**Kick-off: suction-side pool cleaner**

Our customer distributes pool equipment through pool shops. It wants a cleaner for in-ground pools that runs from the suction of the owner's filter pump, with nothing electrical in the water. It buys 60,000 a year and reopens the price every year. This is a middle-priced product. The shops also live on spares, and their customers won't get out a toolbox.

What it must do:

- Work from 5 to 7 m³/h, with 0.2 bar of suction at the cleaner, and send the dirt up the hose to the pump's basket.
- Take the 38 mm (1 1/2 inch) cuff of a standard pool hose, without winding the hose up.
- Cover floor and walls of a 10 × 5 m pool in a daily pump run of 8 hours. It must come back down from the walls and free itself from steps and ladders.
- Pass sand, leaves and grit up to 6 mm.
- Suit concrete, tile, fibreglass and vinyl, without scratching the liner.
- Withstand chlorine, salt and full sun.
- Survive a 30 N knock against a step or ladder, and a 100 N pull when the owner takes the hose off.
- Let the owner clear a jam and change whatever wears on the floor or in the drive, by hand.

It ships assembled, without its hose, in a carton with 900 × 600 × 500 mm inside. Dry mass is 3 kg at most, because people lift it out at arm's length.

We have our own machine shop, sheet-metal cell, moulding presses and assembly benches. Regular suppliers cover castings, extrusions, rubber, foam, springs, bar stock, fasteners and toolmaking.

# The design

**What the water gives me**

The pump is the only source of power. At 6 m³/h, a 38 mm bore (1,134 mm²) carries water at 1.5 m/s. At 7 m³/h, a 25 mm bore would run at 4 m/s. Three velocity heads would then cost 0.24 bar, more than the 0.2 bar available. I take 38 mm for the tubes; by the same sum, the hose cone's 33 mm bore takes 0.08 bar.

A 449 mm tube of that bore holds 0.51 kg of water. Stopping it gives 0.51 × 1.47 = 0.75 N s. If the stop takes 13 ms, the kick is 57 N, or 0.5 bar on the bore. The valve is drawn for that, but 7 m³/h gives 0.6 bar, for which its walls have to be worked out.

**Choosing the drive, the steering and the sole**

| Choice | Taken | Alternative | Why it loses |
|---|---|---|---|
| Drive | Loose wedge shutting two tubes in turn | Turbine, gears and wheels | Small running gaps and bearings in sandy water |
| Tubes | Two | One, without bypass | Each beat stops all flow, and the suction hold with it |
| Tube slope | 40° | 60° or 20° | At 60° only half of each kick pushes forward, against 77% at 40°; at 20° the cleaner is about 940 mm long and can't lie flat in the 900 mm carton |
| Steering | Swinging float | Float fixed to the tubes | Cannot swing up on a wall to turn the cleaner down |
| Sole | Pleated soft disc | Flat soft disc | Must stretch or buckle to follow the curve between floor and wall |

**A wedge with no pin**

The flapper is a TPU wedge, 76 mm from the centre of its apex to its heel. Its round apex, 4 mm in radius, rocks in a notch between the ducts. It swings 16° between two sloping walls, which are both stops and seals. It has 0.6 mm of play at each side so that sand can pass, and I accept the leak. The inlet opening is 0.5 mm off centre to start the beat. I expect 5 to 10 beats a second, to be tested.

An acetal inlet plate keeps the flapper in. Pinched by two tabs, the plate comes out through the sole and the flapper follows.

**Holding on without sticking fast**

Water enters by eight channels under the foot pad, 18 × 7 mm (about 1,000 mm²), and by two side ports above the disc, 40 × 18 mm (about 1,400 mm²).

- With both, 6 m³/h enters at 0.69 m/s. With a discharge coefficient of 0.6, that takes about 670 Pa. On the disc's 240 mm smooth centre it holds with 30 N. At a friction coefficient of 0.3, the drag is 9 N.
- With the channels alone, the hold would be about 175 N and the drag 52 N. The kick pushes forward with 57 × cos 40° = 44 N and, by lifting, takes 37 × 0.3 = 11 N off the drag. That leaves almost nothing to move the cleaner.

The kick's upward part, 37 N, briefly exceeds the 30 N hold. The cleaner therefore rocks on its soft disc, and travel has to be proved in a pool. At 5 m³/h, 31 N meets a hold of only 21 N, so the side ports must be made smaller first.

The disc is 425 mm across with 120 hollow pleats. Its 124 mm hole turns round a 123 mm wear ring, whose two acetal halves lie round the foot's 119 mm neck. Without them, the disc and the sand would wear the neck itself, and the foot is cemented in. Two keys on the neck keep the halves from turning with the disc. With the cleaner on its back, they lie on the foot's upper flange until the disc closes round them. The owner stretches the hole by 4% over the foot's 129 mm lower flange. The pad's lip follows with 8% and closes the groove, which leaves 0.5 mm above and below the disc.

**Floating upright, sinking foot first**

Closed-cell foam in the dive float's crown gives the lift, so its cemented lid need not be tight. The arch carries a smaller, air-filled float. Two stainless slugs low in the collar weigh 145 g together, or 1.2 N under water. I estimate 1.5 N in all under water. The 3 kg limit rules out balancing big floats with big weights.

The float swings from −4° to 40°. A 30 N knock on its crown, 345 mm from the pivot, makes 10 N m. Two dogs on each hub take this in notches of the bracket's bosses, which spares the 12 mm pivots.

**Joining the tubes to a hose that turns**

The head joins both tubes in a U-bend. A ring passage at right angles to it leads to the neck, so water from the open tube also presses down the shut one.

The hose cone tapers from 38 to 40 mm and turns endlessly in two acetal half shells. Their lugs lock in the neck by a quarter turn. A 100 N pull puts 100 / (2 × 14 × 1.5) = 2.4 MPa on the lug faces.

**Sliding off steps**

A springy strap bows under the tubes from collar to arch. Eight barrel rollers lie along it, so it can slip sideways off a step. Two skids ramp up to the lowest roller.

**Materials and processes at 60,000 a year**

This volume carries moulding tools, and moulded clips replace screws that would cost money and corrode.

| Pieces | Material | Process and what it asks |
|---|---|---|
| Foot, valve body, collar, pivot bracket | ASA, for sun and solvent cement | Injection moulding with slides; walls near 3 mm, drafted |
| Hood, hood skirt, head top and bottom, arch, arch float | ASA | Injection moulding; split where one piece would not draw, then ultrasonically welded |
| Dive float, float lid, hose cone | ASA | Injection moulding |
| Disc, foot pad, flapper, two wings | TPU, soft on liners | Injection moulding; the pad's lip strips off its steel |
| Inlet plate, wear ring halves, float pivots, bearing halves, roller rod | Acetal, for clips and sliding | Injection moulding |
| Strap, rollers | PP | Injection moulding |
| Float core | Closed-cell foam | Moulded to the crown |
| Drive tubes | PVC | Extruded pipe, sawn, ends faced and chamfered |
| Ballast | Stainless steel 316 | Sawn bar, tumbled |

There are no bought mechanisms, cables or internal hoses.

**Cement first, service parts last**

1. Drop the ballast into the collar, slide the collar onto the valve body, and cement the foot on behind it.
2. Weld the hood to its skirt and snap it over foot and collar.
3. Close the float, hang it in the bracket on its pivots, and slide the bracket over the tube sockets.
4. Cement in the tubes, then the head with its arch. The sockets taper onto the 42 mm tubes, and the chamfers keep the cement from being wiped out.
5. Fit by hand the swivel, flapper, inlet plate, strap with rollers, wear ring, disc, pad and wings. They come out the same way.

**Check against the brief**

| Target | Verdict |
|---|---|
| Carton 900 × 600 × 500 mm | Met: 805 × 535 × 425 mm |
| Mass 3 kg | Met by estimate: 2.3 kg; weigh the first cleaner |
| 60,000 a year | Processes suit it; 26 moulding tools are the price |
| Price level | Not costed; pieces, assembly and tools have to be before a price is agreed |
| 5 to 7 m³/h at 0.2 bar | To be tested, once the side ports are smaller and the valve's walls are worked out for 0.6 bar |
| 38 mm cuff, no winding | Cuff to be tested: it has about 15 mm of taper before it meets two ribs, 43 and 46 mm across. The swivel turns endlessly; its drag in sandy water is to be tested |
| 10 × 5 m in 8 hours | To be tested; I estimate 2 m/min |
| Back down from walls, off steps and ladders | To be tested |
| Grit to 6 mm | To be tested, as are leaves: the channels are 7 mm high, but the disc's soft rim must first ride over the grit |
| All surfaces, no scratches | Soft disc and pad; to be tested on vinyl |
| Chlorine, salt, sun | To be tested, acetal in chlorine above all |
| 30 N knock | To be tested: I estimate 40 MPa at a dog's root, a thin margin in ASA, so the 8 mm dogs must be widened before release; the strap is to be tested too |
| 100 N hose pull | Met for a straight pull: 2.4 MPa at the lugs, while the neck's ASA yields at about 45 MPa; to be tested with a twist, which in one direction only the detent resists |
| Service by hand | Met for disc, wear ring, pad, flapper, inlet plate, swivel, wings, and the strap with its rollers; missed for the valve's seats, which can't be changed; their wear is to be tested, as is that of the foot's upper flange, which the disc touches when the cleaner rocks. Before release, the seats and this flange need wearing faces that the owner can change by hand. How these seal, stay put and leave the flapper its 16° swing has to be worked out; the model doesn't have these faces yet. A jam in the valve can be reached once the flapper is out; how the owner clears one in the tubes or head is still to be worked out |

Three more points stay open. The tubes, head and foot are cemented, so a cracked one is not a home repair, and the float's pivots are shut in with them. The pivots need a way out by hand, and the customer must say whether its shops would take the cemented unit as one spare. The valve chamber's side walls give an estimated 0.2 mm at 0.5 bar, even with the foot's cheeks cemented to them. That leaves the flapper 0.4 mm of play at each side; the walls' fatigue at 5 to 10 beats a second has to be calculated. The flapper's free play has to be checked on every cleaner with a finger through the inlet plate: the wedge must rock from seat to seat and shift sideways.

design.py (build123d, millimetres) builds the pieces and their assembly, and ends with product, the parts list, where each made piece names the folder of its shop programs. Its other words: bodies: what moves as one, the first standing still; joins: how the copies of a body hold; joints: a tree, each at 0 in the pose drawn; holds_by: the pair that keeps a setting, or hand, or load; stops: copies that meet at the end of a range; order: each copy with the way it comes from, and how far; show: about six seconds of the product at work; along: threaded on before the wire is fixed; yearly: how many are made in a year; spec: the ratings, loads, sizes and flows of such a product; turn: leaves its place by turning; tools: tool points with their payload. Part 1 of 2:

FILE: design.py
"""Suction-side pool cleaner with twin drive tubes, a loose flapper and a pleated disc."""

import functools
from math import atan, cos, hypot, radians, sin, sqrt, tan

from build123d import *


# The drive leans toward +x. Its pieces are drawn in a frame with X along the tubes and Z across them.
SLOPE, DRIVE_OFFSET = 40, 26
LEAN = Rot(0, -SLOPE, 0) * Pos(0, 0, DRIVE_OFFSET)
WALL, DRAFT, GAP = 2.5, 1, 0.2
FAR = 400

# Drive tubes
TUBE_D, TUBE_WALL, TUBE_Z = 42, 2, 27
TUBE_START, TUBE_END, TUBE_CHAMFER = 173, 622, 0.8
SOCKET_R, BORE_DRAFT = 24, 0.6
SOCKET_GRIP, SOCKET_TAPER, SOCKET_LEAD = 0.02, 0.35, 1  # solvent-cement sockets close onto the tube at their bottom, as in ASTM D2466

# Pleated disc
DISC_R, DISC_SMOOTH_R, DISC_VALLEY_R = 212.5, 120, 209
DISC_HOLE_R, DISC_HUB_Z, DISC_T, DISC_PLAY = 62, 14.2, 2.5, 0.5
DISC_SECTION = [*((r, DISC_HUB_Z, DISC_HUB_Z + DISC_T) for r in (DISC_HOLE_R, 74)), (DISC_SMOOTH_R, 7, 7 + DISC_T), (DISC_VALLEY_R, 0, 2)]  # radius, underside, top
PLEATS, PLEAT_W, PLEAT_WALL, PLEAT_DRAFT = 120, 4, 1.4, 3
PLEAT_CREST = [(118, 8.8), (139, 15), (154, 14.4), (DISC_R, 6.5)]

PAD_R, PAD_BORE_R, PAD_SOLE, PAD_BEVEL, PAD_WALL = 68, 42, 9, 4, 2.4
PAD_H = DISC_HUB_Z - DISC_PLAY
PAD_CHANNELS, CHANNEL_W, CHANNEL_H = 8, 18, 7

# Foot: the disc turns between two flanges, and the pad's lip lies all round the lower one
FOOT_R, FOOT_BORE_R, FOOT_BEAD_R, FOOT_BEAD_TOP = 59.5, 56, 64.5, 11.4
FLANGE_R, FLANGE_Z = 66, DISC_HUB_Z + DISC_T + DISC_PLAY
FLANGE_TOP = FLANGE_Z + WALL
WEAR_PLAY, WEAR_KEY_W, WEAR_KEY_H = 0.1, 2, 1.2  # the disc turns on a ring in two halves, and two keys on the foot's neck stand between them
PLATE_X, PLATE_T, PLATE_H, PLATE_W, PLATE_CORNER = 57, 3, 84, 56, 8
MOUTH_W = 41.6
CHEEK_T, CHEEK_TOP, CHEEK_Z, CEMENT_GAP = 3, 82, (-24, 16), 0.05
SIDE_PORT_X, SIDE_PORT_Y, SIDE_PORT_Z, SIDE_PORT_L, SIDE_PORT_H = 6, 30, 32, 40, 18  # they take what the wings gather, and keep the disc from sucking fast
HOOK_X, HOOK_Y, HOOK_L, HOOK_T, HOOK_H, HOOK_BARB = -61, 9, 6, 1.8, 13, 0.8
POST_X, POST_T, POST_Y, PEG_Y, PEG_TOP = 33.5, 2.4, 55.5, (47.5, 52.5), 66

# Inlet plate: pinched by its tabs, it comes out through the sole and frees the flapper. Its opening is off centre to start the beat
INLET_H, INLET_W, INLET_OFFSET, INLET_PLAY = 71, 35, 0.5, 0.15
RAIL_ANGLE, RAIL_PLAY = 13, 0.6
CLIP_W, CLIP_L, CLIP_BARB = 16, 2.6, 0.8
TAB_W, TAB_L, INLET_EAR_Z, INLET_EAR_W, INLET_EAR_Y = 16, 14, 26, 10, 23.5

# Valve body: its two ducts and sockets. At 6 m3/h each beat stops 0.5 kg of water that runs at 1.5 m/s.
SOCKET_END, DUCT_R = 206, 22
FACET = ((72, 37), (156, 49))

# Its chamber, and the loose flapper that rocks about its apex from seat to seat
APEX_X, APEX_R, SEAT_ANGLE, SWING = 137, 4, 25, 16
FLAPPER_L, FLAPPER_W, FLAPPER_WALL, FLAPPER_WEB, FLAPPER_VENT, SEAT_PLAY = 76, 39.2, 4, 3, 8, 0.05
CHAMBER_H, CHAMBER_W, BODY_WALL = 76, 42, 3
BODY_Y = CHAMBER_W / 2 + BODY_WALL
EAR_X, EAR_T, EAR_W, EAR_Y, EAR_LEAD = 130, 3, 8, 42.9, 1
SOCKET_BARB = 0.8
SPINE_X, SPINE_T, SPINE_H = 72, 2.2, 4

# Collar and pivot bracket: one egg-shaped cowl under one sweeping deck, parted by a gap
COWL_Y, COWL_WAIST, COWL_TOP, COWL_TOP_R, COWL_X = 46.5, -15, 69, 28, 100
COLLAR_RIM, COWL_GAP, EDGE_R = [(124, 72), (139, 0), (136, -70)], 3, 2
COLLAR_DECK = [(94, 78), (99, 67), (113, 53.5), (138, 41)]
COLLAR_EYE_R, COLLAR_EYE_TOP = 26.5, 57
LIP_Y, LIP_T, LIP_L, LIP_W, LIP_LEAD = 27.3, 2, 5.5, 10, 1  # two lips centre the collar on the foot's cheeks, as the ears' tips do in its pockets
BRACKET_DECK = [(128, 44), (161, 27), (194, 3)]
BRACKET_END, BRACKET_BOTTOM, BRACKET_CORNER = 200, -60, 6
BRACKET_HEEL = [(BRACKET_END, -9), (BRACKET_END, -36), (186, -64)]
BRACKET_NOTCH = [(141, -38), (151, -48), (157, -64)]
BAND_R, BAND_START, BAND_END = 27, 158, 188
PIVOT_X, PIVOT_Z, BOSS_R, BOSS_Y = 168, -23, 13, 49.8
STOP_LUG, STOP_LUG_Y = [(184, -35.7), (199, -37.2), (191, -48)], 57.5
LUG_POCKET_X, LUG_POCKET_Z = 190, -40.7

# Ballast: against the two floats it leaves about 1.5 N of weight under water, so the cleaner sinks foot first
BALLAST_D, BALLAST_L, BALLAST_Y, POCKET_WALL, BALLAST_PLAY = 16, 45, 35.3, 1.7, 0.6

# Float pivots: H-section pins that turn in the bracket and click into the hubs from inside
JOURNAL_D, JOURNAL_PLAY, PIN_END_PLAY, PIN_HEAD_D, PIN_HEAD_T, PIN_WEB, PIN_NOSE = 12, 0.3, 0.3, 17, 2, 3.4, 2.6
FINGER_W, FINGER_T, FINGER_GAP, FINGER_BARB = 4, 1.7, 1.5, 0.7
HUB_LEDGE_Y, HUB_FLOOR_Y, PIN_TIP_W = 52.8, 55.8, 6

# Stops: two opposite dogs on each hub meet the ends of two notches in its boss, so that a knock on the crown spares the pivot
DOG_W, DOG_Y, DOG_R = 8, 46.3, 10.9

# Dive float, about its pivot: x is toward the tubes, z is up
FLOAT_RANGE = (-4, 40)
FLOAT_Y, FLOAT_SHOULDER, FLOAT_CROWN, FLOAT_DRAFT, HUB_R, LEG_Y = 59, 190, 157, 1, 11, 52.8
HUB_Y = BOSS_Y + 0.3
BROW_Y, BROW_H, BROW_LIP, FLOAT_EDGE_R = 70, 90, 3.5, 1.5
FLOAT_FRONT = [(-10, 3), (-1, 36), (6, 90), (8.5, 145), (2, 195), (-13, 231), (-36, 260), (-66, 286)]
FLOAT_BACK = [(10, -3), (27, 55), (39, 115), (41, 168), (26, 232), (-3, 296), (-26, 337), (-38, 356)]
FLOAT_DOME = [(-19, -60), (-19, -60), (-19, -60), (-19, -60), (-19, -58), (-21, -52), (-33, -51), (-42, -50), (-43, -45)]  # crease and nose, from hub to tip
FLOAT_EYE_Y, FLOAT_EYE_H, FLOAT_EYE_RISE, FLOAT_DISH_R = 43, 65.5, 20, 42
CHAMBER_FLOOR, FLOAT_RIBS, LID_T, LEG_WALL = 132, (66, 116), 2.2, 3.8
CORE_PLAY, DRAIN_D, DRAIN_Y, DRAIN_Z = 0.2, 3, 50, 140

# Hood: its flanks tuck under, so it is two mouldings welded along its crease
HOOD_ROWS = [(-134, 41, 0, 20, 22), (-120, 59, 0, 21, 20), (-106, 74, 0, 26, 18), (-89, 85, 0, 38, 21), (-67, 93, 0, 53, 22), (-40, 98, 0, 65, 18),
             (-11, 100, 0, 75, 13), (18, 100, 3, 80, 11), (45, 98, 25, 80, 16), (72, 88, 50, 78, 23), (90, 62, 68, 75, 26), (100, 18, 78, 72, 26)]  # x, z, tilt, half width, drop
SKIRT_ROWS = [(12, [(-76, 0), (-71, 20), (-50, 46), (-12, 62), (35, 69), (110, 62)]), (36, [(-102, 0), (-91, 21), (-60, 48), (-15, 66), (35, 73), (110, 66)]),
              (60, [(-121, 0), (-106, 22), (-67, 51), (-18, 69.5), (35, 77), (110, 69)]), (84, [(-133, 0), (-116, 23), (-72, 53), (-20, 72), (35, 80), (110, 72)]),
              (108, [(-141, 0), (-123, 24), (-76, 55), (-22, 74), (35, 82.5), (110, 74)])]  # height, half outline
SKIRT_FLOOR, LEDGE_Z, HOOD_TAIL_Z = FLANGE_TOP, 62, 33
SKIRT_ARCH = [(-150, SKIRT_FLOOR), (-56, SKIRT_FLOOR), (-31, 42), (-2, LEDGE_Z), (32, LEDGE_Z), (57, 46), (112, -12)]
HOOD_EYE = [(-35, 0), (-31.5, 12), (-19, 25), (3, 36), (33, 44), (70, 47.5), (115, 47.5)]
LEDGE_Y, LEDGE_CATCH, CATCH_X, CATCH_L = 49, 4.7, 26, 8

# Wings: a row of (x, z) for each y, and the outline in plan
WING_ROWS = [(46, [(-72, 6), (-52, 20), (-28, 40), (-4, 55), (22, 59), (50, 47), (72, 27), (82, 13)]),
             (76, [(-72, 12), (-52, 23), (-28, 40), (-4, 54), (22, 58), (50, 47), (71, 28), (80, 14)]),
             (114, [(-70, 16), (-51, 23), (-28, 34), (-3, 46), (23, 52), (46, 45), (63, 30), (71, 16)]),
             (154, [(-61, 16), (-42, 22), (-21, 30), (1, 40), (24, 46), (43, 41), (56, 29), (63, 16)]),
             (200, [(-49, 14), (-32, 20), (-14, 27), (5, 36), (24, 42), (39, 38), (49, 28), (55, 15)])]
WING_PLAN = [(-42, 56), (-61, 68), (-57, 135), (-35, 160), (-20, 190), (50, 185), (71, 80), (62, 56)]
WING_T, WING_BEAD_W, WING_BEAD_H = 2.2, 5, 0.8
WING_RIBS = [[(-7, 81), (-58, 73), (-57, 87), (-7, 83)], [(-13, 99), (-57, 101), (-56, 109), (-13, 101)]]
WING_SLOT = (-4, 74, 5, 4)  # x, y, length, width
WING_FLAT_Z = 56

# Each wing's tongue slides into a sheath under the hood's ledge, and three teeth click into it
ROOT_X, ROOT_W, ROOT_T, ROOT_TIP_Y, ROOT_PLAY = 14, 24, 3.4, 45, 0.1
SHEATH_Y, SHEATH_WALL = (56, 70), 2.3
TOOTH_PITCH, TOOTH_T, TOOTH_BARB = 7, 2, 1.5

# Head: a sleeve over both tubes, a U-bend, and a ring passage linked through it
SLEEVE_RIM, SLEEVE_WALL_X, SLEEVE_END = 567, 579, 642
SLEEVE_SWEEP = [(-0.8, -1), (11, 15), (21, 30), (25, 45), (26, 60)]
BEND_ROWS = [(SLEEVE_END, 24, 51), (652, 22.5, 48.5), (661, 19, 42), (669, 14.5, 31), (675, 11, 19), (679, 8, 9)]  # x, half width, half height; it leaves the ring's eye open
RING_X, RING_R, RING_A, RING_B = 678, 29, 19, 23
NECK_R, NECK_START, NECK_END, NECK_BEAD_X = 25.5, 706, 738, 715
KEEL_X, KEEL_L, KEEL_W, KEEL_H, KEEL_WALL = 621, 26, 16, 7, 2
DOWEL_X, DOWEL_Y, DOWEL_D = 603, 12, 3

# Swivel; the cone takes the 38 mm (1 1/2 inch) cuff of a pool hose
BEARING_R, BEARING_T, BEARING_L, BEARING_SEAT_R, BEARING_SEAM = 27, 4, 12, 21.8, 0.1
CONE_TIP, CONE_D, CONE_ROOT_D, CONE_BORE = 780, 38, 40, 33
CONE_COLLAR_R, CONE_RIBS = 24.5, [(754, 22.8), (763, 21.6)]

# The bearing's two halves lie between the cone's collar and flange and take all its loads; a quarter turn locks them in the neck
CONE_JOURNAL_R, CONE_FLANGE_R, CONE_FLANGE_T, SWIVEL_PLAY = 19.5, 21.4, 3, 0.15
CONE_START = NECK_END - BEARING_L - SWIVEL_PLAY - CONE_FLANGE_T
BAYONET_R, BAYONET_W, BAYONET_T, BAYONET_TURN, BAYONET_DETENT = 23.3, 14, 3, 90, 0.3

# Arch and strap: rows of x, z, half width and depth of a shallow channel
ARCH_ROWS = [(378, -101, 27, 9), (400, -74, 28, 9), (422, -44, 30, 13), (446, -13, 32, 16), (473, 18, 33, 17), (503, 47, 32, 16), (533, 71, 30, 14), (560, 85, 28, 14),
             (585, 88, 26, 13), (609, 82, 23, 10), (633, 69, 17, 6), (654, 54, 9, 1)]
ARCH_SLOT_Y, ARCH_SLOT_END, SLOT_FOOT_Z, ARCH_END = 22.5, 533, -52, 652
BULB_AT, BULB_TILT, BULB_WALL = (553, 82), 19, 2.4
BULB_PROFILE = [(0, 0), (6, 16), (23, 26), (46, 28), (70, 23), (90, 12.5), (104, 0)]
CLASP_X, CLASP_Z, CLASP_Y = 411, -64, 32
CLASP_CHEEK = [(395, -61), (411, -52), (417, -49), (417, -59), (395, -82)]
STRAP_ROWS = [(119, -52, 12.5, 1), (131, -77, 12.5, 3), (147, -103, 12.5, 7), (164, -127, 13, 8), (184, -150, 14, 7), (206, -167, 15, 8), (233, -177, 17, 9), (261, -179, 18, 9),
              (291, -172, 18, 10), (319, -159, 19, 10), (343, -141, 20, 10), (365, -120, 22, 10), (384, -97, 24, 10), (401, -74, 26, 9), (417, -52, 27, 9)]
CHANNEL_T, CHANNEL_BEAD, STRAP_FLAT_Y = 3, 4.2, 28.1
SKID, SKID_Y = [(134, -90), (142, -120), (170, -151)], (2.3, 5.1)  # outline in (x, z), and from and to in y
TONGUE_X, TONGUE_Y, TONGUE_SLIT, CLASP_PRONG_X, CLASP_PRONG_Y = 123.3, 12, 14, 402, 20
PRONG_T, PRONG_W, PRONG_BARB, PRONG_SHOULDER = 4.4, 3.4, 1.3, 2

# Rollers on a rod of two arcs. The springy bow is drawn lifted, 5 mm clear of the pleats, so that the disc can turn and lift
ROD_D, ROD_MID, ROD_ANGLE, ROD_RADII = 4, (275, -184.8), 10, (105, 143)
ROD_FLAT, ROD_MOUTH, GRIP_L, ROD_COLLAR_D, ROD_COLLAR_L = 1, 3.1, 3.5, 7.5, 1.5
ROLLERS, ROLLER_D, ROLLER_L, ROLLER_BORE, ROLLER_PITCH, ROLLER_FIRST = 4, 14, 24.5, (4.4, 6), 25.5, 26
ROD_ENDS, WINDOW_Y, TIES, TIE_W = (-141, 140), 9, (-84, -44, 46, 84), 5


def through(rows, t):
    """The row at t, from 0 to 1, on the natural cubic spline through evenly stepped rows."""
    n = len(rows) - 1
    k = min(max(int(t * n), 0), n - 1)
    s, row = t * n - k, []
    for v in zip(*rows):
        bend, pivot = [0.0] * (n + 1), [0.0] * (n + 1)
        for i in range(1, n):
            pivot[i] = 1 / (4 - pivot[i - 1])
            bend[i] = (v[i - 1] - 2 * v[i] + v[i + 1] - bend[i - 1]) * pivot[i]
        for i in range(n - 2, 0, -1):
            bend[i] -= pivot[i] * bend[i + 1]
        row.append((1 - s) * v[k] + s * v[k + 1] + ((1 - s) ** 3 - (1 - s)) * bend[k] + (s**3 - s) * bend[k + 1])
    return row


def steps(count, start=0.0, end=1.0):
    return [start + (end - start) * i / (count - 1) for i in range(count)]


def curve(points):
    return Edge.make_spline([Vector(p) for p in points], parameters=list(range(len(points))))


def slope(angle):
    return tan(radians(angle))


def below(surface, inset, along=26, across=17):
    """All that lies under surface(s, t), after this has been moved inward by inset."""

    def point(s, t):
        normal = (surface(s + 1e-4, t) - surface(s - 1e-4, t)).cross(surface(s, t + 1e-4) - surface(s, t - 1e-4)).normalized()
        return surface(s, t) - normal * (inset if normal.Z > 0 else -inset)

    skin = Shell.make_loft([Wire([curve([point(s, t) for t in steps(across)])]) for s in steps(along)])
    return Solid.extrude(skin.face(), (0, 0, -FAR))


def side_prism(face, half=FAR / 2):
    """A face drawn in (x, z), run through along y."""
    return Solid.extrude(Plane.XZ.offset(-half) * face, (0, -2 * half, 0))


def outline(*parts):
    """A face bounded by points joined with lines; a list among them is a smooth run."""
    edges, runs = [], [p if isinstance(p, list) else [p] for p in parts]
    for run, following in zip(runs, runs[1:] + runs[:1]):
        if len(run) > 1:
            edges.append(Edge.make_spline([Vector(p) for p in run]))
        if (Vector(run[-1]) - Vector(following[0])).length > 1e-6:
            edges.append(Edge.make_line(run[-1], following[0]))
    face = Face(Wire(edges))
    return face if face.normal_at().Z > 0 else -face


def beside(points, distance, count=12):
    """The smooth run through points, moved to its left by distance."""
    edge = Edge.make_spline([Vector(p) for p in points])
    moved = [edge @ t + Vector(0, 0, 1).cross(edge % t) * distance for t in steps(count)]
    return [(p.X, p.Y) for p in moved]


def u_section(r, depth, flare=3):
    """A round top about the origin, with sides that flare down to depth."""
    a = radians(flare)
    x, y, foot = r * cos(a), r * sin(a), r / cos(a) + depth * tan(a)
    return Face(Wire([Edge.make_three_point_arc((x, y), (0, r), (-x, y)), *Wire.make_polygon([(-x, y), (-foot, -depth), (foot, -depth), (x, y)], close=False).edges()]))


def cone_x(x0, r0, x1, r1, y=0.0, z=0.0):
    plane = Plane((x0, y, z), x_dir=(0, 1, 0), z_dir=(1, 0, 0))
    return Solid.make_cylinder(r0, x1 - x0, plane) if r0 == r1 else Solid.make_cone(r0, r1, x1 - x0, plane)


def box(x0, x1, y0, y1, z0, z1):
    return Solid.make_box(abs(x1 - x0), abs(y1 - y0), abs(z1 - z0), Plane((min(x0, x1), min(y0, y1), min(z0, z1))))


def both_sides(shape, plane=Plane.XZ):
    return [shape, shape.mirror(plane)]


def world(x, z):
    """Where a point of the drive's frame lies in (x, z)."""
    p = (LEAN * Pos(x, 0, z)).position
    return p.X, p.Z


# ---------------------------------------------------------------- disc, pad and foot


def pleats(inset):
    """The ring of pleats, each smaller by inset."""
    crest = [(r + 2.5 * inset * (r < DISC_SMOOTH_R), z - inset * (r > DISC_SMOOTH_R)) for r, z in PLEAT_CREST]
    (r0, z0), (r1, z1) = crest[0], crest[-1]
    under = [(r1 + 1, z1 - 0.1), (r1 + 1, -1), (r0, -1)] if inset else [(r1, z1 - 1.2), (DISC_VALLEY_R - 0.5, 0.4), (DISC_SMOOTH_R, 7.4)]
    half, top = PLEAT_W / 2 - inset, PLEAT_CREST[1][1]
    with BuildPart() as pleat:
        with BuildSketch(Plane.XZ):
            with BuildLine():
                FilletPolyline(*crest[: 3 + (not inset)], *under[: bool(inset)], radius=24)
                Polyline(*[crest[-1]] * (not inset), *under, (r0, z0))
            make_face()
        extrude(amount=PLEAT_W, both=True)
        with BuildSketch(Plane.YZ):
            spread = (top + 2) * slope(PLEAT_DRAFT)
            Polygon((-half - spread + 0.3, -2), (half + spread - 0.3, -2), (half - 0.35, top + 1), (0.35 - half, top + 1), align=None)
        extrude(amount=DISC_R + 2, mode=Mode.INTERSECT)
    return [place * pleat.solid() for place in PolarLocations(0, PLEATS).local_locations]


def make_pleated_disc():
    with BuildPart() as disc:
        with BuildSketch(Plane.XZ):
            Polygon(*[(r, low) for r, low, _ in DISC_SECTION], *[(r, top) for r, _, top in DISC_SECTION[::-1]], align=None)
        revolve()
        add(pleats(0), clean=False)
        add(pleats(PLEAT_WALL), clean=False, mode=Mode.SUBTRACT)  # each pleat is a hollow fold
    return disc.part


def make_wear_ring():
    """One half of the ring on which the disc turns; it comes out sideways once the disc is off."""
    with BuildPart() as ring:
        with BuildSketch(Plane.XY.offset(PAD_H + WEAR_PLAY)):
            Circle(DISC_HOLE_R - DISC_PLAY)
            Circle(FOOT_R + WEAR_PLAY, mode=Mode.SUBTRACT)
            with Locations((0, WEAR_KEY_W / 2 + WEAR_PLAY)):
                Rectangle(2 * DISC_R, DISC_R, align=(Align.CENTER, Align.MAX), mode=Mode.SUBTRACT)
        extrude(amount=FLANGE_Z - PAD_H - 2 * WEAR_PLAY, taper=DRAFT)
    return ring.part


def make_foot_pad():
    lip_r, seat_r, lip_z = FOOT_R + 0.2, FOOT_BEAD_R + 0.05, FOOT_BEAD_TOP + 0.05
    with BuildSketch() as channels:
        with PolarLocations((PAD_BORE_R + PAD_R) / 2, PAD_CHANNELS, 180 / PAD_CHANNELS):
            Rectangle(PAD_R - PAD_BORE_R + 12, CHANNEL_W)
    with BuildPart() as pad:
        with BuildSketch(Plane.XZ):  # sole, rim, and the lip that is stretched over the foot's lower flange
            Polygon((PAD_BORE_R + 1, 0), (PAD_R - PAD_BEVEL, 0), (PAD_R, PAD_SOLE - 1), (PAD_R - 0.2, PAD_H), (lip_r + 1, PAD_H), (lip_r, PAD_H - 1), (lip_r, lip_z), (seat_r, lip_z),
                    (seat_r, PAD_SOLE), (PAD_BORE_R, PAD_SOLE), (PAD_BORE_R, PAD_SOLE - 1), align=None)
        revolve()
        extrude(channels.sketch, amount=CHANNEL_H, taper=4, mode=Mode.SUBTRACT)
        with BuildSketch():  # coring, which leaves each tread a ribbed sole
            Circle(PAD_R - PAD_BEVEL - 1.4)
            Circle(PAD_BORE_R + PAD_WALL + 0.6, mode=Mode.SUBTRACT)
            with PolarLocations((PAD_BORE_R + PAD_R) / 2, PAD_CHANNELS, 180 / PAD_CHANNELS):
                Rectangle(PAD_R - PAD_BORE_R + 12, CHANNEL_W + 2 * PAD_WALL - 0.6, mode=Mode.SUBTRACT)
        extrude(amount=PAD_SOLE - PAD_WALL, taper=DRAFT, mode=Mode.SUBTRACT)
    return pad.part


def foot_dome(inset):
    """From the round neck to the inlet plate, which is square to the tubes."""
    r, w, h, c = FOOT_R - inset * (FOOT_R - FOOT_BORE_R) / PLATE_T, PLATE_W / 2 - inset, PLATE_H / 2 - inset, PLATE_CORNER - inset
    on_plate = lambda y, z: (LEAN * Pos(PLATE_X - inset, y, z)).position
    on_neck = lambda a: Vector(r * cos(radians(a)), r * sin(radians(a)), FLANGE_TOP)
    k = c * (1 - sqrt(0.5))
    half = [(w - c, -h, 20), (w - k, k - h, 27), (w, c - h, 34), (w, h - c, 115), (w - k, h - k, 135), (w - c, h, 155)]
    ring = half + [(-y, z, 360 - a) for y, z, a in half[::-1]]
    plate, neck = [], []
    for i in range(0, 12, 3):
        a, b, d, e = (ring[(i + j) % 12] for j in range(4))
        plate += [Edge.make_three_point_arc(*(on_plate(*p[:2]) for p in (a, b, d))), Edge.make_line(on_plate(*d[:2]), on_plate(*e[:2]))]
        end = e[2] + 360 * (i == 9)
        neck += [Edge.make_three_point_arc(*map(on_neck, (a[2], b[2], d[2]))), Edge.make_three_point_arc(*map(on_neck, (d[2], (d[2] + end) / 2, end)))]
    return Solid.make_loft([Wire(neck), Wire(plate)], ruled=True)


def between_cheeks(swell):
    """The taper in which the valve body is cemented, wider by swell on each side."""
    y = lambda x: BODY_Y + swell + (x - PLATE_X) * slope(DRAFT)
    return Solid.extrude(Pos(0, 0, -100) * outline((40, -y(40)), (110, -y(110)), (110, y(110)), (40, y(40))), (0, 0, 200))


def side_ports():
    with BuildPart() as ports:
        with BuildSketch(Plane.XZ.offset(-SIDE_PORT_Y)):
            with Locations((SIDE_PORT_X, SIDE_PORT_Z)):
                RectangleRounded(SIDE_PORT_L, SIDE_PORT_H, 4)
        extrude(amount=-80, taper=-2)
    return both_sides(ports.solid())


def cheek_windows():
    """Notches for the valve body's spines and the collar's keys."""
    spine = box(SPINE_X - 0.5, CHEEK_TOP + 1, BODY_Y - 1, 120, -SPINE_T / 2 - 0.1, SPINE_T / 2 + 0.1)
    notch = box(CHEEK_TOP - 4.2, CHEEK_TOP + 1, BODY_Y - 1, 120, COWL_WAIST - 3.1, COWL_WAIST + 3.1)
    return both_sides(LEAN * spine) + both_sides(LEAN * notch)


def foot_mouth():
    """As large as the valve's chamber, so that the flapper passes; its lower edge is plumb."""
    depth, z = PLATE_T + 0.5, CHAMBER_H / 2
    section = lambda x, y, low: Plane.YZ.offset(x) * Wire.make_polygon([(-y, low), (y, low), (y, z), (-y, z)])
    return LEAN * Solid.make_loft([section(PLATE_X - depth, MOUTH_W / 2 + depth * slope(2), -z - depth / slope(SLOPE - 1)), section(PLATE_X, MOUTH_W / 2, -z)], ruled=True)


def hood_posts():
    """The hood's ledges rest on their shoulders, and their pegs keep it from sliding."""
    lean = (PEG_TOP - FLANGE_TOP) * slope(BORE_DRAFT)
    blade = Solid.extrude_taper(Pos(POST_X, POST_Y / 2, FLANGE_TOP - 1) * Face.make_rect(POST_T + 2 * lean, POST_Y + 2 * lean), (0, 0, PEG_TOP - FLANGE_TOP + 1), BORE_DRAFT)
    (inner, outer), root = PEG_Y, BODY_Y + 2
    front = lambda *points: Solid.extrude(Plane.YZ * outline(*points), (2 * POST_X, 0, 0))
    buttress = front((root, 0), (POST_Y + 1, 0), (POST_Y + 1, LEDGE_Z), (inner, LEDGE_Z), (root, LEDGE_Z - 12)) - Pos(0, 0, -0.05) * over_arch(0)
    peg = front((inner - 0.2, LEDGE_Z - 6), (outer, LEDGE_Z - 6), (outer - 0.1, PEG_TOP - 1), (outer - 1, PEG_TOP), (inner, PEG_TOP))
    return both_sides((blade & (buttress + peg)).solid())


def make_foot():
    cheek = outline(world(CHEEK_TOP, CHEEK_Z[0]), world(CHEEK_TOP, CHEEK_Z[1]), world(PLATE_X - 1, CHEEK_Z[1] + 10), world(PLATE_X - 1, CHEEK_Z[0] - 6))
    cheeks = (side_prism(cheek) & (LEAN * narrowing(2 * (BODY_Y + CHEEK_T) - 1.8, DRAFT))) - LEAN * between_cheeks(CEMENT_GAP)
    catch_z, hook_y = FLANGE_TOP + HOOK_H + 0.1, HOOK_Y - HOOK_T
    with BuildPart() as hooks:  # for the hood's nose
        with BuildSketch(Plane.YZ.offset(HOOK_X)):
            Polygon((hook_y - 0.3, FLANGE_TOP - 1), (HOOK_Y + 0.1, FLANGE_TOP - 1), (HOOK_Y, catch_z), (HOOK_Y + HOOK_BARB + 0.1, catch_z), (HOOK_Y - 0.6, catch_z + 4), (hook_y, catch_z + 4), align=None)
            mirror(about=Plane.YZ)
        extrude(amount=HOOK_L, both=True)
        with BuildSketch(Plane.XY.offset(FLANGE_TOP - 1)):
            with Locations((HOOK_X, 0)):
                Rectangle(HOOK_L, 4 * HOOK_Y)
        extrude(amount=2 * HOOK_H, taper=DRAFT, mode=Mode.INTERSECT)
    with BuildPart() as foot:
        with BuildSketch(Plane.XZ):  # neck: lower flange, seat for the pad's lip and the wear ring, upper flange
            Polygon((FOOT_BORE_R + 0.2, PAD_SOLE), (FOOT_BEAD_R - 1, PAD_SOLE), (FOOT_BEAD_R, PAD_SOLE + 1), (FOOT_BEAD_R, FOOT_BEAD_TOP - 0.15), (FOOT_R, FOOT_BEAD_TOP),
                    (FOOT_R, FLANGE_Z), (FLANGE_R, FLANGE_Z + 0.2), (FLANGE_R, FLANGE_TOP), (FOOT_BORE_R, FLANGE_TOP), align=None)
        revolve()
        add([foot_dome(0), *hood_posts()])
        add(both_sides(box(FOOT_R - 1, FOOT_R + WEAR_KEY_H, -WEAR_KEY_W / 2, WEAR_KEY_W / 2, PAD_H + WEAR_PLAY, FLANGE_Z + 1), Plane.YZ))  # keys for the wear ring
        add([foot_dome(PLATE_T), Solid.make_cylinder(FOOT_BORE_R, FLANGE_TOP), foot_mouth()], mode=Mode.SUBTRACT)
        add(cheeks.solids())
        add(side_ports() + cheek_windows(), mode=Mode.SUBTRACT)
        add(hooks.part)
    return foot.part


def make_inlet_plate():
    front, y, z, reach = PLATE_X - PLATE_T, MOUTH_W / 2 - INLET_PLAY, CHAMBER_H / 2 - INLET_PLAY, FLAPPER_L + RAIL_PLAY
    arc = [(APEX_X - reach * cos(radians(a)), reach * sin(radians(a))) for a in steps(5, -RAIL_ANGLE, RAIL_ANGLE)]
    rail = outline(arc, (PLATE_X, z - 10), (PLATE_X, z), (front, z), (front, -z), (PLATE_X, -z), (PLATE_X, 10 - z))
    with BuildPart() as plate:
        with BuildSketch(Plane.YZ.offset(front)):
            RectangleRounded(2 * y, 2 * z, 1)
        extrude(amount=10, taper=BORE_DRAFT)
        add(side_prism(rail), mode=Mode.INTERSECT)  # two rails, on which the flapper's heel slides
        with BuildSketch(Plane.YZ.offset(front)):
            with Locations((0, INLET_OFFSET)):
                RectangleRounded(INLET_W, INLET_H, 4)
        extrude(amount=10, taper=-BORE_DRAFT, mode=Mode.SUBTRACT)
        with BuildSketch(Plane.YZ.offset(front)):  # ears, which the suction presses onto the foot
            with GridLocations(INLET_EAR_Y + INLET_W / 2, 2 * INLET_EAR_Z, 2, 2):
                Rectangle(INLET_EAR_Y - INLET_W / 2, INLET_EAR_W)
        extrude(amount=-2, taper=DRAFT)
        with BuildSketch(Plane.YZ.offset(front)):  # finger tabs
            with GridLocations(y + INLET_W / 2, 0, 2, 1):
                Rectangle(y - INLET_W / 2, TAB_W)
        extrude(amount=-TAB_L, taper=2)
        with BuildSketch():  # barbs, which click in behind the foot's mouth
            Polygon((PLATE_X + 0.1, y - 1), (PLATE_X + CLIP_L, y - 1), (PLATE_X + CLIP_L, y - 0.2), (PLATE_X + 0.6, MOUTH_W / 2 + CLIP_BARB), (PLATE_X + 0.1, MOUTH_W / 2 + CLIP_BARB), align=None)
            mirror(about=Plane.XZ)
        extrude(amount=CLIP_W / 2, both=True)
    return plate.part


# ---------------------------------------------------------------- valve and tubes


def wedge_face(radius, angle, height, mouth):
    """A round-nosed V about the apex, cut off at +-height and at x = mouth."""
    a = radians(angle)
    nose, run = (APEX_X + radius * sin(a), radius * cos(a)), (height - radius * cos(a)) / tan(a)
    with BuildSketch() as wedge:
        with BuildLine():
            Polyline(nose, (nose[0] - run, height), (mouth, height + 0.2), (mouth, -height - 0.2), (nose[0] - run, -height), (nose[0], -nose[1]))
            ThreePointArc(nose, (APEX_X + radius, 0), (nose[0], -nose[1]))
        make_face()
    return wedge.face()


def narrowing(width, draft=BORE_DRAFT):
    """Between two side walls that are width apart at the apex and open toward the mouth."""
    y = lambda x: width / 2 + (APEX_X - x) * slope(draft)
    return Solid.extrude(Pos(0, 0, -100) * outline((0, -y(0)), (160, -y(160)), (160, y(160)), (0, y(0))), (0, 0, 200))


def valve_chamber():
    chamber = side_prism(wedge_face(APEX_R + SEAT_PLAY, SEAT_ANGLE, CHAMBER_H / 2, PLATE_X - 5)) & narrowing(FLAPPER_W + 1.2)
    room = Plane.YZ.offset(PLATE_X + CLIP_L + 0.3) * Face.make_rect(MOUTH_W + 2 * CLIP_BARB + 0.8, CLIP_W + 2)  # for the inlet plate's barbs
    return (chamber + Solid.extrude_taper(-room, (-CLIP_L - 3, 0, 0), -2 * DRAFT)).solid()


def under_facet(inset):
    (x0, z0), (x1, z1) = FACET
    top = lambda x: z0 - inset + (x - x0) * (z1 - z0) / (x1 - x0)
    face = outline((x0 - 2, -top(x0 - 2)), (300, -top(300)), (300, top(300)), (x0 - 2, top(x0 - 2)))
    with BuildPart() as region:
        extrude(Plane.XZ * face, amount=30, both=True, taper=0 if inset else DRAFT)
    return region.solid()


def tube_socket(bottom, mouth):
    """A tapered seat about the X axis, with a lead-in at its mouth."""
    way, r = (1 if mouth > bottom else -1), TUBE_D / 2 - SOCKET_GRIP
    entry = r + (abs(mouth - bottom) - 1.5 * SOCKET_LEAD) * slope(SOCKET_TAPER)
    return Solid.revolve(outline((bottom, 0), (bottom, r), (mouth - way * 1.5 * SOCKET_LEAD, entry), (mouth, entry + SOCKET_LEAD), (mouth, 0)), 360, Axis.X).rotate(Axis.X, 90)


def valve_bores():
    """Both ducts with their tube sockets, as far as the seats."""
    r = TUBE_D / 2 - TUBE_WALL
    duct = cone_x(FACET[0][0] - 1, r - (TUBE_START - FACET[0][0]) * slope(BORE_DRAFT), TUBE_START, r, z=TUBE_Z) & under_facet(BODY_WALL)
    upper, lower = ((duct.solid() + Pos(0, 0, TUBE_Z) * tube_socket(TUBE_START, end)).solid() for end in (SOCKET_END, BRACKET_END))
    return [upper, lower.mirror(Plane.XY)]


def make_valve_body():
    with BuildPart() as body:
        extrude(Plane.XZ * wedge_face(APEX_R + BODY_WALL + 0.2, SEAT_ANGLE, CHAMBER_H / 2 + BODY_WALL, PLATE_X - 5), amount=BODY_Y, both=True, taper=DRAFT)
        split(bisect_by=Plane.YZ.offset(PLATE_X))
        add(both_sides((cone_x(FACET[0][0] - 1, DUCT_R - 1, TUBE_START - 6, DUCT_R, z=TUBE_Z) & under_facet(0)).solid(), Plane.XY))
        add(both_sides(cone_x(TUBE_START - 6, DUCT_R, TUBE_START - 2, SOCKET_R, z=TUBE_Z), Plane.XY))
        add([cone_x(TUBE_START - 2, SOCKET_R, end, SOCKET_R, z=z) for end, z in ((SOCKET_END, TUBE_Z), (BRACKET_END, -TUBE_Z))])
        add(box(APEX_X, BAND_END - 6, -1.2, 1.2, -8, 8))  # web between the ducts
        add(between_cheeks(0) & box(PLATE_X + 3, CHEEK_TOP + 1, -50, 50, CHEEK_Z[0] - 6, CHEEK_Z[1] + 10))  # lands for the foot's cheeks, which stiffen the chamber
        with BuildSketch(Plane.XZ.offset(BODY_Y - 0.5)):  # spines that carry on from there, and key the body in the cheeks
            with Locations(((SPINE_X + APEX_X + APEX_R) / 2, 0)):
                SlotOverall(APEX_X + APEX_R - SPINE_X, SPINE_T)
        spine = extrude(amount=SPINE_H + 0.5, taper=DRAFT)
        mirror(spine, about=Plane.XZ)
        with BuildSketch(Plane.XY.offset(TUBE_Z)):  # barbs for the bracket's band
            Polygon((BAND_END + 0.1, SOCKET_R - 1), (SOCKET_END - 1, SOCKET_R - 1), (SOCKET_END - 1, SOCKET_R + 0.1), (BAND_END + 0.1, SOCKET_R + SOCKET_BARB), align=None)
            mirror(about=Plane.XZ)
        extrude(amount=3, both=True)
        with BuildSketch(Plane.XZ):  # ears that locate the collar and shut its ballast in
            with Locations((EAR_X + EAR_T / 2, COWL_WAIST)):
                Rectangle(EAR_T + 0.4, EAR_W + 0.4)
        extrude(amount=EAR_Y, both=True, taper=BORE_DRAFT)
        chamfer([e for e in body.edges().filter_by(Axis.Z) if abs(e.center().Y) > EAR_Y - EAR_LEAD and e.center().X < EAR_X + EAR_LEAD], EAR_LEAD)
        with BuildSketch(Plane.XZ):
            with Locations((EAR_X + EAR_T / 2, COWL_WAIST + EAR_W / 2)):
                Rectangle(EAR_T + 0.4, EAR_W)
        extrude(amount=BODY_Y - 0.3, both=True, taper=BORE_DRAFT)
        with BuildSketch(Plane.XZ):  # lugs on which the bracket stops
            with Locations((BRACKET_END - WALL - 1.9, -TUBE_Z)):
                Rectangle(3.8, 8)
        extrude(amount=SOCKET_R + 4, both=True, taper=BORE_DRAFT)
        add([valve_chamber(), *valve_bores()], mode=Mode.SUBTRACT)
    return body.part


def flapper_outline(inset):
    """The wedge about its apex, with its heel on an arc."""
    a = SEAT_ANGLE - SWING / 2
    wedge = Pos(-APEX_X - 0.4 * inset / sin(radians(a)), 0) * wedge_face(APEX_R - 0.6 * inset, a, 40, 0)
    return (wedge & Face(Wire.make_circle(FLAPPER_L - inset))).face()


def flapper_pockets():
    """Cored from both sides, across the flow, so that the heel meets the dirt closed; a vent in the web lets air and sand out."""
    with BuildPart() as pocket:
        extrude(Plane.XZ.offset(FLAPPER_WEB / 2) * flapper_outline(FLAPPER_WALL + 0.2), amount=FLAPPER_W, dir=(0, -1, 0), taper=-DRAFT)
        with BuildSketch(Plane.XZ):
            with Locations((-0.7 * FLAPPER_L, 0)):
                Circle(FLAPPER_VENT / 2)
        extrude(amount=FLAPPER_WEB, taper=-2)
    return both_sides(pocket.solid())


def make_flapper():
    with BuildPart() as flapper:
        add(side_prism(flapper_outline(0)))
        add(Pos(-APEX_X, 0, 0) * narrowing(FLAPPER_W), mode=Mode.INTERSECT)
        add(flapper_pockets(), mode=Mode.SUBTRACT)
    return flapper.part


def make_drive_tube():
    with BuildPart() as tube:
        with BuildSketch(Plane.YZ):
            Circle(TUBE_D / 2)
            Circle(TUBE_D / 2 - TUBE_WALL, mode=Mode.SUBTRACT)
        extrude(amount=TUBE_END - TUBE_START)
        chamfer(tube.edges().filter_by(GeomType.CIRCLE).group_by(SortBy.RADIUS)[-1], TUBE_CHAMFER)
    return tube.part


# ---------------------------------------------------------------- collar, ballast, bracket


def cowl(inset, bottom=None):
    """The egg-shaped cowl along the tubes; with bottom, its sides run straight down to there."""
    top_z = COWL_TOP - COWL_TOP_R
    side_r = (COWL_Y**2 + (top_z - COWL_WAIST) ** 2 - COWL_TOP_R**2) / (2 * (COWL_Y - COWL_TOP_R))
    centre = Vector(COWL_Y - side_r, COWL_WAIST)
    way = (Vector(0, top_z) - centre).normalized()
    wires = []
    for x in (-20, 220):
        d = inset + (x - COWL_X) * slope(BORE_DRAFT)
        shoulder, waist = centre + way * (side_r - d), Vector(COWL_Y - d, COWL_WAIST)
        flip = lambda p: Vector(-p.X, p.Y)
        middle = centre + (way + Vector(1, 0)).normalized() * (side_r - d)
        edges = [Edge.make_three_point_arc(waist, middle, shoulder), Edge.make_three_point_arc(shoulder, (0, COWL_TOP - d), flip(shoulder)),
                 Edge.make_three_point_arc(flip(shoulder), flip(middle), flip(waist))]
        if bottom is None:
            edges.append(Edge.make_three_point_arc(flip(waist), (0, COWL_WAIST - COWL_Y + d), waist))
        else:
            c, r = Vector(COWL_Y - BRACKET_CORNER, bottom + BRACKET_CORNER), BRACKET_CORNER - d
            a, b, e = c + Vector(r, 0), c + Vector(r, -r) * sqrt(0.5), c + Vector(0, -r)
            edges += [Edge.make_line(flip(waist), flip(a)), Edge.make_three_point_arc(flip(a), flip(b), flip(e)), Edge.make_line(flip(e), e),
                      Edge.make_three_point_arc(e, b, a), Edge.make_line(a, waist)]
        wires.append(Plane.YZ.offset(x) * Wire(edges))
    return Solid.make_loft(wires, ruled=True)


def under_collar_deck(inset):
    deck = beside(COLLAR_DECK, -inset)
    return side_prism(outline(deck, (200, deck[-1][1]), (200, -120), (-60, -120), (-60, deck[0][1])))


def before_collar_end(shift=0.0):
    rim = [(x + shift, z) for x, z in COLLAR_RIM]
    return side_prism(outline(rim, (rim[-1][0], -120), (-100, -120), (-100, 120), (rim[0][0], 120)))


def under_collar(shift):
    """What lies under the collar's lower rim, which is level over the hood's ledges."""
    z = LEDGE_Z + WALL + 0.1
    return Pos(shift, 0, 0) * LEAN.inverse() * side_prism(outline((-160, z + 40), (-50, z + 22), (-5, z), (42, z), (100, 12), (100, -160), (-160, -160)))


def ballast_pockets(inset=0.0):
    r, x0 = BALLAST_D / 2 + 0.15 + inset, EAR_X - BALLAST_L - BALLAST_PLAY - inset
    return both_sides(cone_x(x0, r, EAR_X + 14, r + (EAR_X + 14 - x0) * slope(BORE_DRAFT), BALLAST_Y, COWL_WAIST))


def drafted(x0, x1, y0, y1, z0, z1):
    """A bar along the tubes that grows by its draft from x0 to x1."""
    return Solid.extrude_taper(Plane((x0, (y0 + y1) / 2, (z0 + z1) / 2), x_dir=(0, 1, 0), z_dir=(1, 0, 0)) * Face.make_rect(y1 - y0, z1 - z0), (x1 - x0, 0, 0), -BORE_DRAFT)


def ear_notches():
    return both_sides(drafted(EAR_X - 0.2, EAR_X + 14, BODY_Y - 2, BALLAST_Y, COWL_WAIST - EAR_W / 2 - 0.1, COWL_WAIST + EAR_W / 2 + 0.1))


def over_cowl_bottom(y, inset):
    """The height of the cowl's underside at y, where the strap enters."""
    return COWL_WAIST - sqrt((COWL_Y - inset - (TONGUE_X - COWL_X) * slope(BORE_DRAFT)) ** 2 - y**2)


TONGUE_Z = over_cowl_bottom(0, 0) - 0.1
TONGUE_SEAT, TONGUE_CATCH = over_cowl_bottom(TONGUE_Y + PRONG_SHOULDER + GAP, 0), over_cowl_bottom(TONGUE_Y + PRONG_BARB + 1, WALL)


def strap_slot():
    """With a flat seat at each end for the prongs' shoulders."""
    slot = lambda y, z: box(TONGUE_X - PRONG_T / 2 - GAP, TONGUE_X + PRONG_T / 2 + GAP, -y, y, -120, z)
    return (slot(TONGUE_Y + 0.1, TONGUE_CATCH + 2) + slot(TONGUE_Y + PRONG_SHOULDER + 0.6, TONGUE_SEAT)).solid()


def make_collar():
    key_y = BODY_Y + 1.5, BODY_Y + CHEEK_T + 0.4
    key = [drafted(CHEEK_TOP - 4, CHEEK_TOP, *key_y, COWL_WAIST - 2.9, COWL_WAIST + 2.9), drafted(CHEEK_TOP, EAR_X + 14, *key_y, COWL_WAIST - 5.5, COWL_WAIST + 5.5)]
    with BuildPart() as lip:
        add(drafted(CHEEK_TOP - LIP_L, CHEEK_TOP + 1, LIP_Y, LIP_Y + LIP_T, COWL_WAIST - LIP_W / 2, COWL_WAIST + LIP_W / 2))
        chamfer(lip.faces().sort_by(Axis.X)[0].edges().sort_by(Axis.Y)[0], LIP_LEAD)
    with BuildPart() as collar:
        add(cowl(0))
        add(under_collar_deck(0), mode=Mode.INTERSECT)
        fillet([e for e in collar.edges().filter_by(GeomType.BSPLINE) if e.center().Z > 20 and COWL_X - 5 < e.center().X < 200], EDGE_R)
        add(cowl(WALL) & under_collar_deck(WALL), mode=Mode.SUBTRACT)
        with BuildSketch(Plane.YZ.offset(COWL_X - 10)):  # the eye through which the upper duct rises
            with Locations((0, COLLAR_EYE_TOP - 30)):
                SlotOverall(60, 2 * COLLAR_EYE_R, rotation=90)
        extrude(amount=60, mode=Mode.SUBTRACT)
        add(ballast_pockets(POCKET_WALL))
        add([web & cowl(WALL / 2) for web in both_sides(drafted(EAR_X - BALLAST_L - BALLAST_PLAY - 1.3, EAR_X + 14, BALLAST_Y, COWL_Y, COWL_WAIST - 7.3, COWL_WAIST + 7.3))])
        add([*both_sides(key[0]), *both_sides(key[1]), *both_sides(lip.solid())])  # keys that stand in the foot's cheeks, and their lips
        add([land & cowl(WALL / 2) for land in both_sides(drafted(TONGUE_X - PRONG_T, EAR_X + 14, TONGUE_Y - 0.5, TONGUE_Y + 4, TONGUE_CATCH - 4, TONGUE_CATCH - 0.1))])  # lands for the strap's barbs
        add(before_collar_end(), mode=Mode.INTERSECT)
        add([under_collar(0), strap_slot(), *ballast_pockets(), *ear_notches()], mode=Mode.SUBTRACT)
    return collar.part


def make_ballast():
    with BuildPart() as ballast:
        with BuildSketch(Plane.YZ):
            Circle(BALLAST_D / 2)
        extrude(amount=BALLAST_L)
    return ballast.part


def bracket_shell(inset):
    """Cowl and gable, each smaller by inset, and open toward the foot."""
    deck, (x1, z1), (x2, z2), (x3, z3) = beside(BRACKET_DECK, -inset), *BRACKET_HEEL
    heel = [(x1 - inset, z1 - 0.3 * inset), (x2 - inset, z2 + 0.2 * inset), (x3 - 1.1 * inset, z3)]
    shell = cowl(inset, BRACKET_BOTTOM) & side_prism(outline(deck, *heel, (100, z3), (100, deck[0][1])))
    if not inset:
        shell = shell.solid().fillet(EDGE_R, [e for e in shell.edges().filter_by(GeomType.BSPLINE) if e.center().Z > 0 and e.center().X > 110])
    sections = []
    for x, shrink in ((BAND_START + 3 - 4 * inset, 0), (BRACKET_END + 10, 0.8)):
        ridge, eaves = (BAND_R - 0.4 - inset - shrink, TUBE_Z - 0.4 * inset - 0.1 * shrink), (COWL_Y - 3.5 - 1.2 * inset - shrink, 3)
        sections.append(Plane.YZ.offset(x) * Wire.make_polygon([ridge, (-ridge[0], ridge[1]), (-eaves[0], eaves[1]), (0, -20), eaves]))
    end = outline((100, -20), (BRACKET_END - 3 - inset, -20), (BRACKET_END - 3 - inset, -3), (BAND_END - inset, TUBE_Z - 5), (BAND_END - inset, TUBE_Z + 1), (100, TUBE_Z + 1))
    return (shell.solid() + (Solid.make_loft(sections, ruled=True) & side_prism(end)).solid()).solid()


def band(r, start, end):
    return cone_x(start, r + (BAND_END - start) * slope(BORE_DRAFT), end, r + (BAND_END - end) * slope(BORE_DRAFT), z=TUBE_Z)


def before_bracket(shift):
    """What lies between the bracket's lower rim and the foot."""
    (x0, z0), *_, (x1, _) = notch = [(x + shift, z) for x, z in BRACKET_NOTCH]
    notch = side_prism(outline((x0 - 10, z0 + 4), notch, (x1, -120), (x0 - 10, -120)))
    return before_collar_end(COWL_GAP + shift).fuse(notch, box(100, BAND_START + shift, -BAND_R - 0.6, BAND_R + 0.6, 15, 70)).solid()


def pivot_holes():
    with BuildPart() as hole:
        with BuildSketch(Plane.XZ.offset(COWL_Y - 5)):
            with Locations((PIVOT_X, PIVOT_Z)):
                Circle((JOURNAL_D + JOURNAL_PLAY) / 2)
                Rectangle(FINGER_W + 0.6, JOURNAL_D + 2 * FINGER_BARB + 0.5, rotation=-SLOPE)  # keyways pass the pivot's barbs and clock them to the hub
        extrude(amount=10, taper=-BORE_DRAFT)
    return both_sides(hole.solid())

def dog_notches():
    """The sectors in which the dogs swing; the upper one is open, and lets both in."""
    front, back = (Location((PIVOT_X, PIVOT_Z), -SLOPE - angle) for angle in FLOAT_RANGE)
    half = DOG_W / 2 + 0.03
    sector = lambda way: outline(*((place * Pos(way * side * half, way * r)).position for place, side, r in ((front, -1, 0), (front, -1, 2 * BOSS_R), (back, 1, 2 * BOSS_R), (back, 1, 0))))
    return [sector(1), (sector(-1) & Pos(PIVOT_X, PIVOT_Z) * Face(Wire.make_circle(DOG_R + 0.2))).face()]


def lug_pockets(inset=0.0):
    return both_sides(drafted(LUG_POCKET_X - inset, BRACKET_END + 40, COWL_Y + 1.5 - inset, STOP_LUG_Y - 2.2 + inset, LUG_POCKET_Z - 1.4 - inset, LUG_POCKET_Z + 1.4 + inset))


def make_pivot_bracket():
    with BuildPart() as lugs:
        with BuildSketch(Plane.XZ.offset(COWL_Y - 2)):
            with Locations((PIVOT_X, PIVOT_Z)):
                Circle(BOSS_R)
        extrude(amount=BOSS_Y - COWL_Y + 2, taper=3)
        with BuildSketch(Plane.XZ.offset(COWL_Y - 2)) as lug:  # the leg lies on it
            add(outline(*STOP_LUG))
            fillet(lug.vertices().sort_by(Axis.X)[-1], 4)
            fillet([lug.vertices().sort_by(axis)[0] for axis in (Axis.X, Axis.Y)], 1)
        extrude(amount=STOP_LUG_Y - COWL_Y + 2, taper=DRAFT)
        for notch in dog_notches():
            extrude(Plane.XZ.offset(DOG_Y - 0.3) * notch, amount=BOSS_Y - DOG_Y + 1, dir=(0, -1, 0), taper=-DRAFT, mode=Mode.SUBTRACT)
        mirror(about=Plane.XZ)
    with BuildPart() as bracket:
        add([bracket_shell(0), band(BAND_R, BAND_START, BAND_END)])
        add([bracket_shell(WALL), band(SOCKET_R + 0.15, BAND_START - 20, BRACKET_END), before_bracket(0)], mode=Mode.SUBTRACT)
        add(cone_x(BAND_END - 10, SOCKET_R + 0.4, BRACKET_END + 2, SOCKET_R + 0.12, z=-TUBE_Z), mode=Mode.SUBTRACT)
        add(lugs.part)
        add(pivot_holes() + lug_pockets(), mode=Mode.SUBTRACT)
    return bracket.part


PIN_START = COWL_Y - WALL - (PIVOT_X + PIN_HEAD_D / 2 - COWL_X) * slope(BORE_DRAFT) - PIN_END_PLAY
PIN_L = HUB_LEDGE_Y + 0.1 - PIN_START


def make_float_pivot():
    r, tip = JOURNAL_D / 2, PIN_L + PIN_NOSE
    with BuildPart() as fingers:
        with BuildSketch(Plane.XZ):
            Polygon((r - FINGER_T - 0.2, -1), (r - 0.1, -1), (r - 0.1, PIN_L), (r + 0.1 + FINGER_BARB, PIN_L), (r + 0.1 + FINGER_BARB, PIN_L + 0.3), (r - 0.4, tip), (r - FINGER_T + 0.1, tip), align=None)
        revolve()
        with BuildSketch():
            Rectangle(FINGER_W, 2 * PIN_HEAD_D)
        extrude(amount=tip, taper=DRAFT, mode=Mode.INTERSECT)
    with BuildPart() as pin:
        with BuildSketch(Plane.XZ):
            Polygon((0, -PIN_HEAD_T), (PIN_HEAD_D / 2, -PIN_HEAD_T), (PIN_HEAD_D / 2, 0), (r + 0.05, 0), (r - 0.05, tip - 1), (r - 0.8, tip - 0.2), (0, tip - 0.2), align=None)
        revolve()
        with BuildSketch():  # room for the fingers to bend in
            with Locations((0, PIN_WEB / 2 + r), (0, -PIN_WEB / 2 - r)):
                RectangleRounded(FINGER_W + 2 * FINGER_GAP, JOURNAL_D, 1)
        extrude(amount=tip, taper=-DRAFT, mode=Mode.SUBTRACT)
        with BuildSketch(Plane.XY.offset(PIN_L - 0.4)):  # two flats on the tip
            with GridLocations(PIN_TIP_W + JOURNAL_D, 0, 2, 1):
                Rectangle(JOURNAL_D, 2 * JOURNAL_D)
        extrude(amount=PIN_NOSE + 1, taper=-2, mode=Mode.SUBTRACT)
        add(fingers.part)
    return pin.part


# ---------------------------------------------------------------- dive float


@functools.cache
def float_body(inset, swell=0.0):
    """Side band and domed crown, lofted from the hub to the tip."""
    wires, back = [], 50
    for t in steps(34):
        a = -1.3 + 2.75 * t
        crease, nose = through(FLOAT_DOME, t)
        z, y = (FLOAT_SHOULDER + (FLOAT_CROWN - inset) * (sin(a) if a > 0 else a), (FLOAT_Y - inset) * cos(max(a, 0)))
        crease, bulge, front_y = crease + 0.4 * inset, max(crease - nose - 0.7 * inset + swell, 1), y - (back - crease) * slope(FLOAT_DRAFT)
        turn = 1.8 * atan(bulge / front_y)
        front = [(crease - bulge * (cos(turn * s) - cos(turn)) / (1 - cos(turn)), front_y * sin(turn * s) / sin(turn), z) for s in steps(9, 1, -1)]
        lean = lambda x, y, z: (x, y, z + (x + 35) * slope(FLOAT_DRAFT) * sin(max(a, 0)))
        front = [lean(*p) for p in front]
        corners = [front[-1], lean(back, -y, z), lean(back, y, z), front[0]]
        wires.append(Wire([curve(front), *(Edge.make_line(p, q) for p, q in zip(corners, corners[1:]))]))
    return Solid.make_loft(wires)


def behind(run, inset, end=70):
    """What lies behind a run of (x, z) that has been moved back by inset."""
    moved = beside(run, -inset, 16)
    return side_prism(outline(moved, (moved[-1][0], 400), (end, 400), (end, -40), (moved[0][0], -40)))


def float_eye(inset):
    """The opening through which the tubes pass; it rises and widens toward the back."""
    wires = []
    for x in (-70, 60):
        y, h = FLOAT_EYE_Y + inset + x * slope(FLOAT_DRAFT), FLOAT_EYE_H + 1.15 * inset + (x + 25) * FLOAT_EYE_RISE / 50
        arch = curve([(x, y * cos(a), FLOAT_SHOULDER + h * sin(a)) for a in steps(13, 0, radians(180))])
        corners = [arch @ 1, (x, -y, -40), (x, y, -40), arch @ 0]
        wires.append(Wire([arch, *(Edge.make_line(p, q) for p, q in zip(corners, corners[1:]))]))
    return Solid.make_loft(wires, ruled=True)


def hub_pockets(inset):
    """Seats for the pivots' journals, open toward the back."""
    lean = 20 * slope(BORE_DRAFT)
    layer = Solid.extrude(Pos(0, 0, -20) * outline((-8, HUB_Y - 0.3), (18, HUB_Y - 0.3), (18, HUB_LEDGE_Y + 0.17 + lean + inset), (-8, HUB_LEDGE_Y + 0.1 + inset)), (0, 0, 40))
    return both_sides((side_prism(Rot(0, 0, 90) * u_section(JOURNAL_D / 2 + 0.1 + inset, 20, DRAFT)) & layer).solid())


def hub_slots():
    """Open downward: they take the pivots' barbs and flat tips, which bear on the leg's own wall."""
    y, top = (HUB_LEDGE_Y + HUB_FLOOR_Y) / 2, JOURNAL_D / 2 + FINGER_BARB + 0.6
    end = Pos(0, y, top) * Face.make_rect(PIN_TIP_W + 0.1, HUB_FLOOR_Y - HUB_LEDGE_Y - 0.15)
    return both_sides(Solid.extrude_taper(-end, (0, 0, -top - HUB_R - 2), -BORE_DRAFT))


def make_dive_float():
    hub_bottom = [(HUB_R * cos(radians(a)), HUB_R * sin(radians(a))) for a in (165, 210, 255, 300, 345)]
    side = outline([hub_bottom[0], *FLOAT_FRONT[1:]], (FLOAT_FRONT[-1][0], FLOAT_BACK[-1][1]), [*FLOAT_BACK[:0:-1], hub_bottom[-1]], hub_bottom[::-1])
    room = float_body(WALL) & behind(FLOAT_FRONT, WALL) & side_prism(outline((-90, BOSS_R + 1.8), (90, BOSS_R - 1.2), (90, FAR), (-90, FAR)))
    y = FLOAT_Y - LEG_WALL - 50 * slope(FLOAT_DRAFT) - 0.2
    leg = outline((FLOAT_Y - 1, 0), (FLOAT_Y - 1, CHAMBER_FLOOR - 1), (y, CHAMBER_FLOOR - 11), (y, 0))
    room -= both_sides(Solid.extrude(Plane.YZ.offset(-12) * leg, Vector(1, slope(FLOAT_DRAFT), 0) * 60))  # the legs are thicker than the crown
    for z in FLOAT_RIBS:
        room -= side_prism(outline((-30, z - 1.3), (60, z - 0.5), (60, z + 0.5), (-30, z + 1.3)))
    between_legs = outline((-LEG_Y, -30), (LEG_Y, -30), (LEG_Y, CHAMBER_FLOOR - 28), (FLOAT_EYE_Y - 2, CHAMBER_FLOOR - 2), (2 - FLOAT_EYE_Y, CHAMBER_FLOOR - 2), (-LEG_Y, CHAMBER_FLOOR - 28))
    brow = Solid.make_loft([Plane.YZ.offset(x) * Pos(0, FLOAT_SHOULDER) * Rot(0, 0, -90) * Wire.make_ellipse(BROW_H + d, BROW_Y + d) for x, d in ((-70, 0), (-15, 2))], ruled=True)
    with BuildPart() as hub:
        with BuildSketch():
            Polygon((0, HUB_Y - 0.2), (HUB_R - 0.4, HUB_Y + 0.15), (HUB_R - 0.4, FLOAT_Y - WALL), (0, FLOAT_Y - WALL), align=None)
        revolve(axis=Axis.Y)
        with BuildSketch(Plane.YZ):  # the dogs; the upper one is tied to the leg
            seat = JOURNAL_D / 2 + 0.12
            Polygon((DOG_Y, seat), (FLOAT_Y - WALL, seat), (FLOAT_Y - WALL, BOSS_R), (DOG_Y, BOSS_R), align=None)
            Polygon((DOG_Y, -DOG_R), (HUB_LEDGE_Y - 0.5, -DOG_R), (HUB_LEDGE_Y - 0.5, -seat), (DOG_Y, -seat), align=None)
        extrude(amount=DOG_W / 2, both=True, taper=DRAFT)
        add(box(-HUB_R, HUB_R, 0, FLOAT_Y, -2 * HUB_R, 0) - side_prism(Face(Wire.make_circle(DOG_R - 0.1))), mode=Mode.SUBTRACT)
    with BuildPart() as dive_float:
        add(float_body(0))
        add(brow & float_body(1, BROW_LIP + 1))
        add(side_prism(side), mode=Mode.INTERSECT)
        front = dive_float.faces().filter_by(GeomType.EXTRUSION).sort_by_distance((FLOAT_FRONT[2][0], 0, FLOAT_FRONT[2][1]))[0]
        fillet(front.edges().filter_by(GeomType.BSPLINE), FLOAT_EDGE_R)
        add(room, mode=Mode.SUBTRACT)
        add(float_eye(0), mode=Mode.SUBTRACT)
        extrude(Plane.YZ.offset(-12) * between_legs, amount=60, taper=-BORE_DRAFT, mode=Mode.SUBTRACT)
        add(both_sides(hub.part))
        add(hub_pockets(0) + hub_slots(), mode=Mode.SUBTRACT)
    return dive_float.part
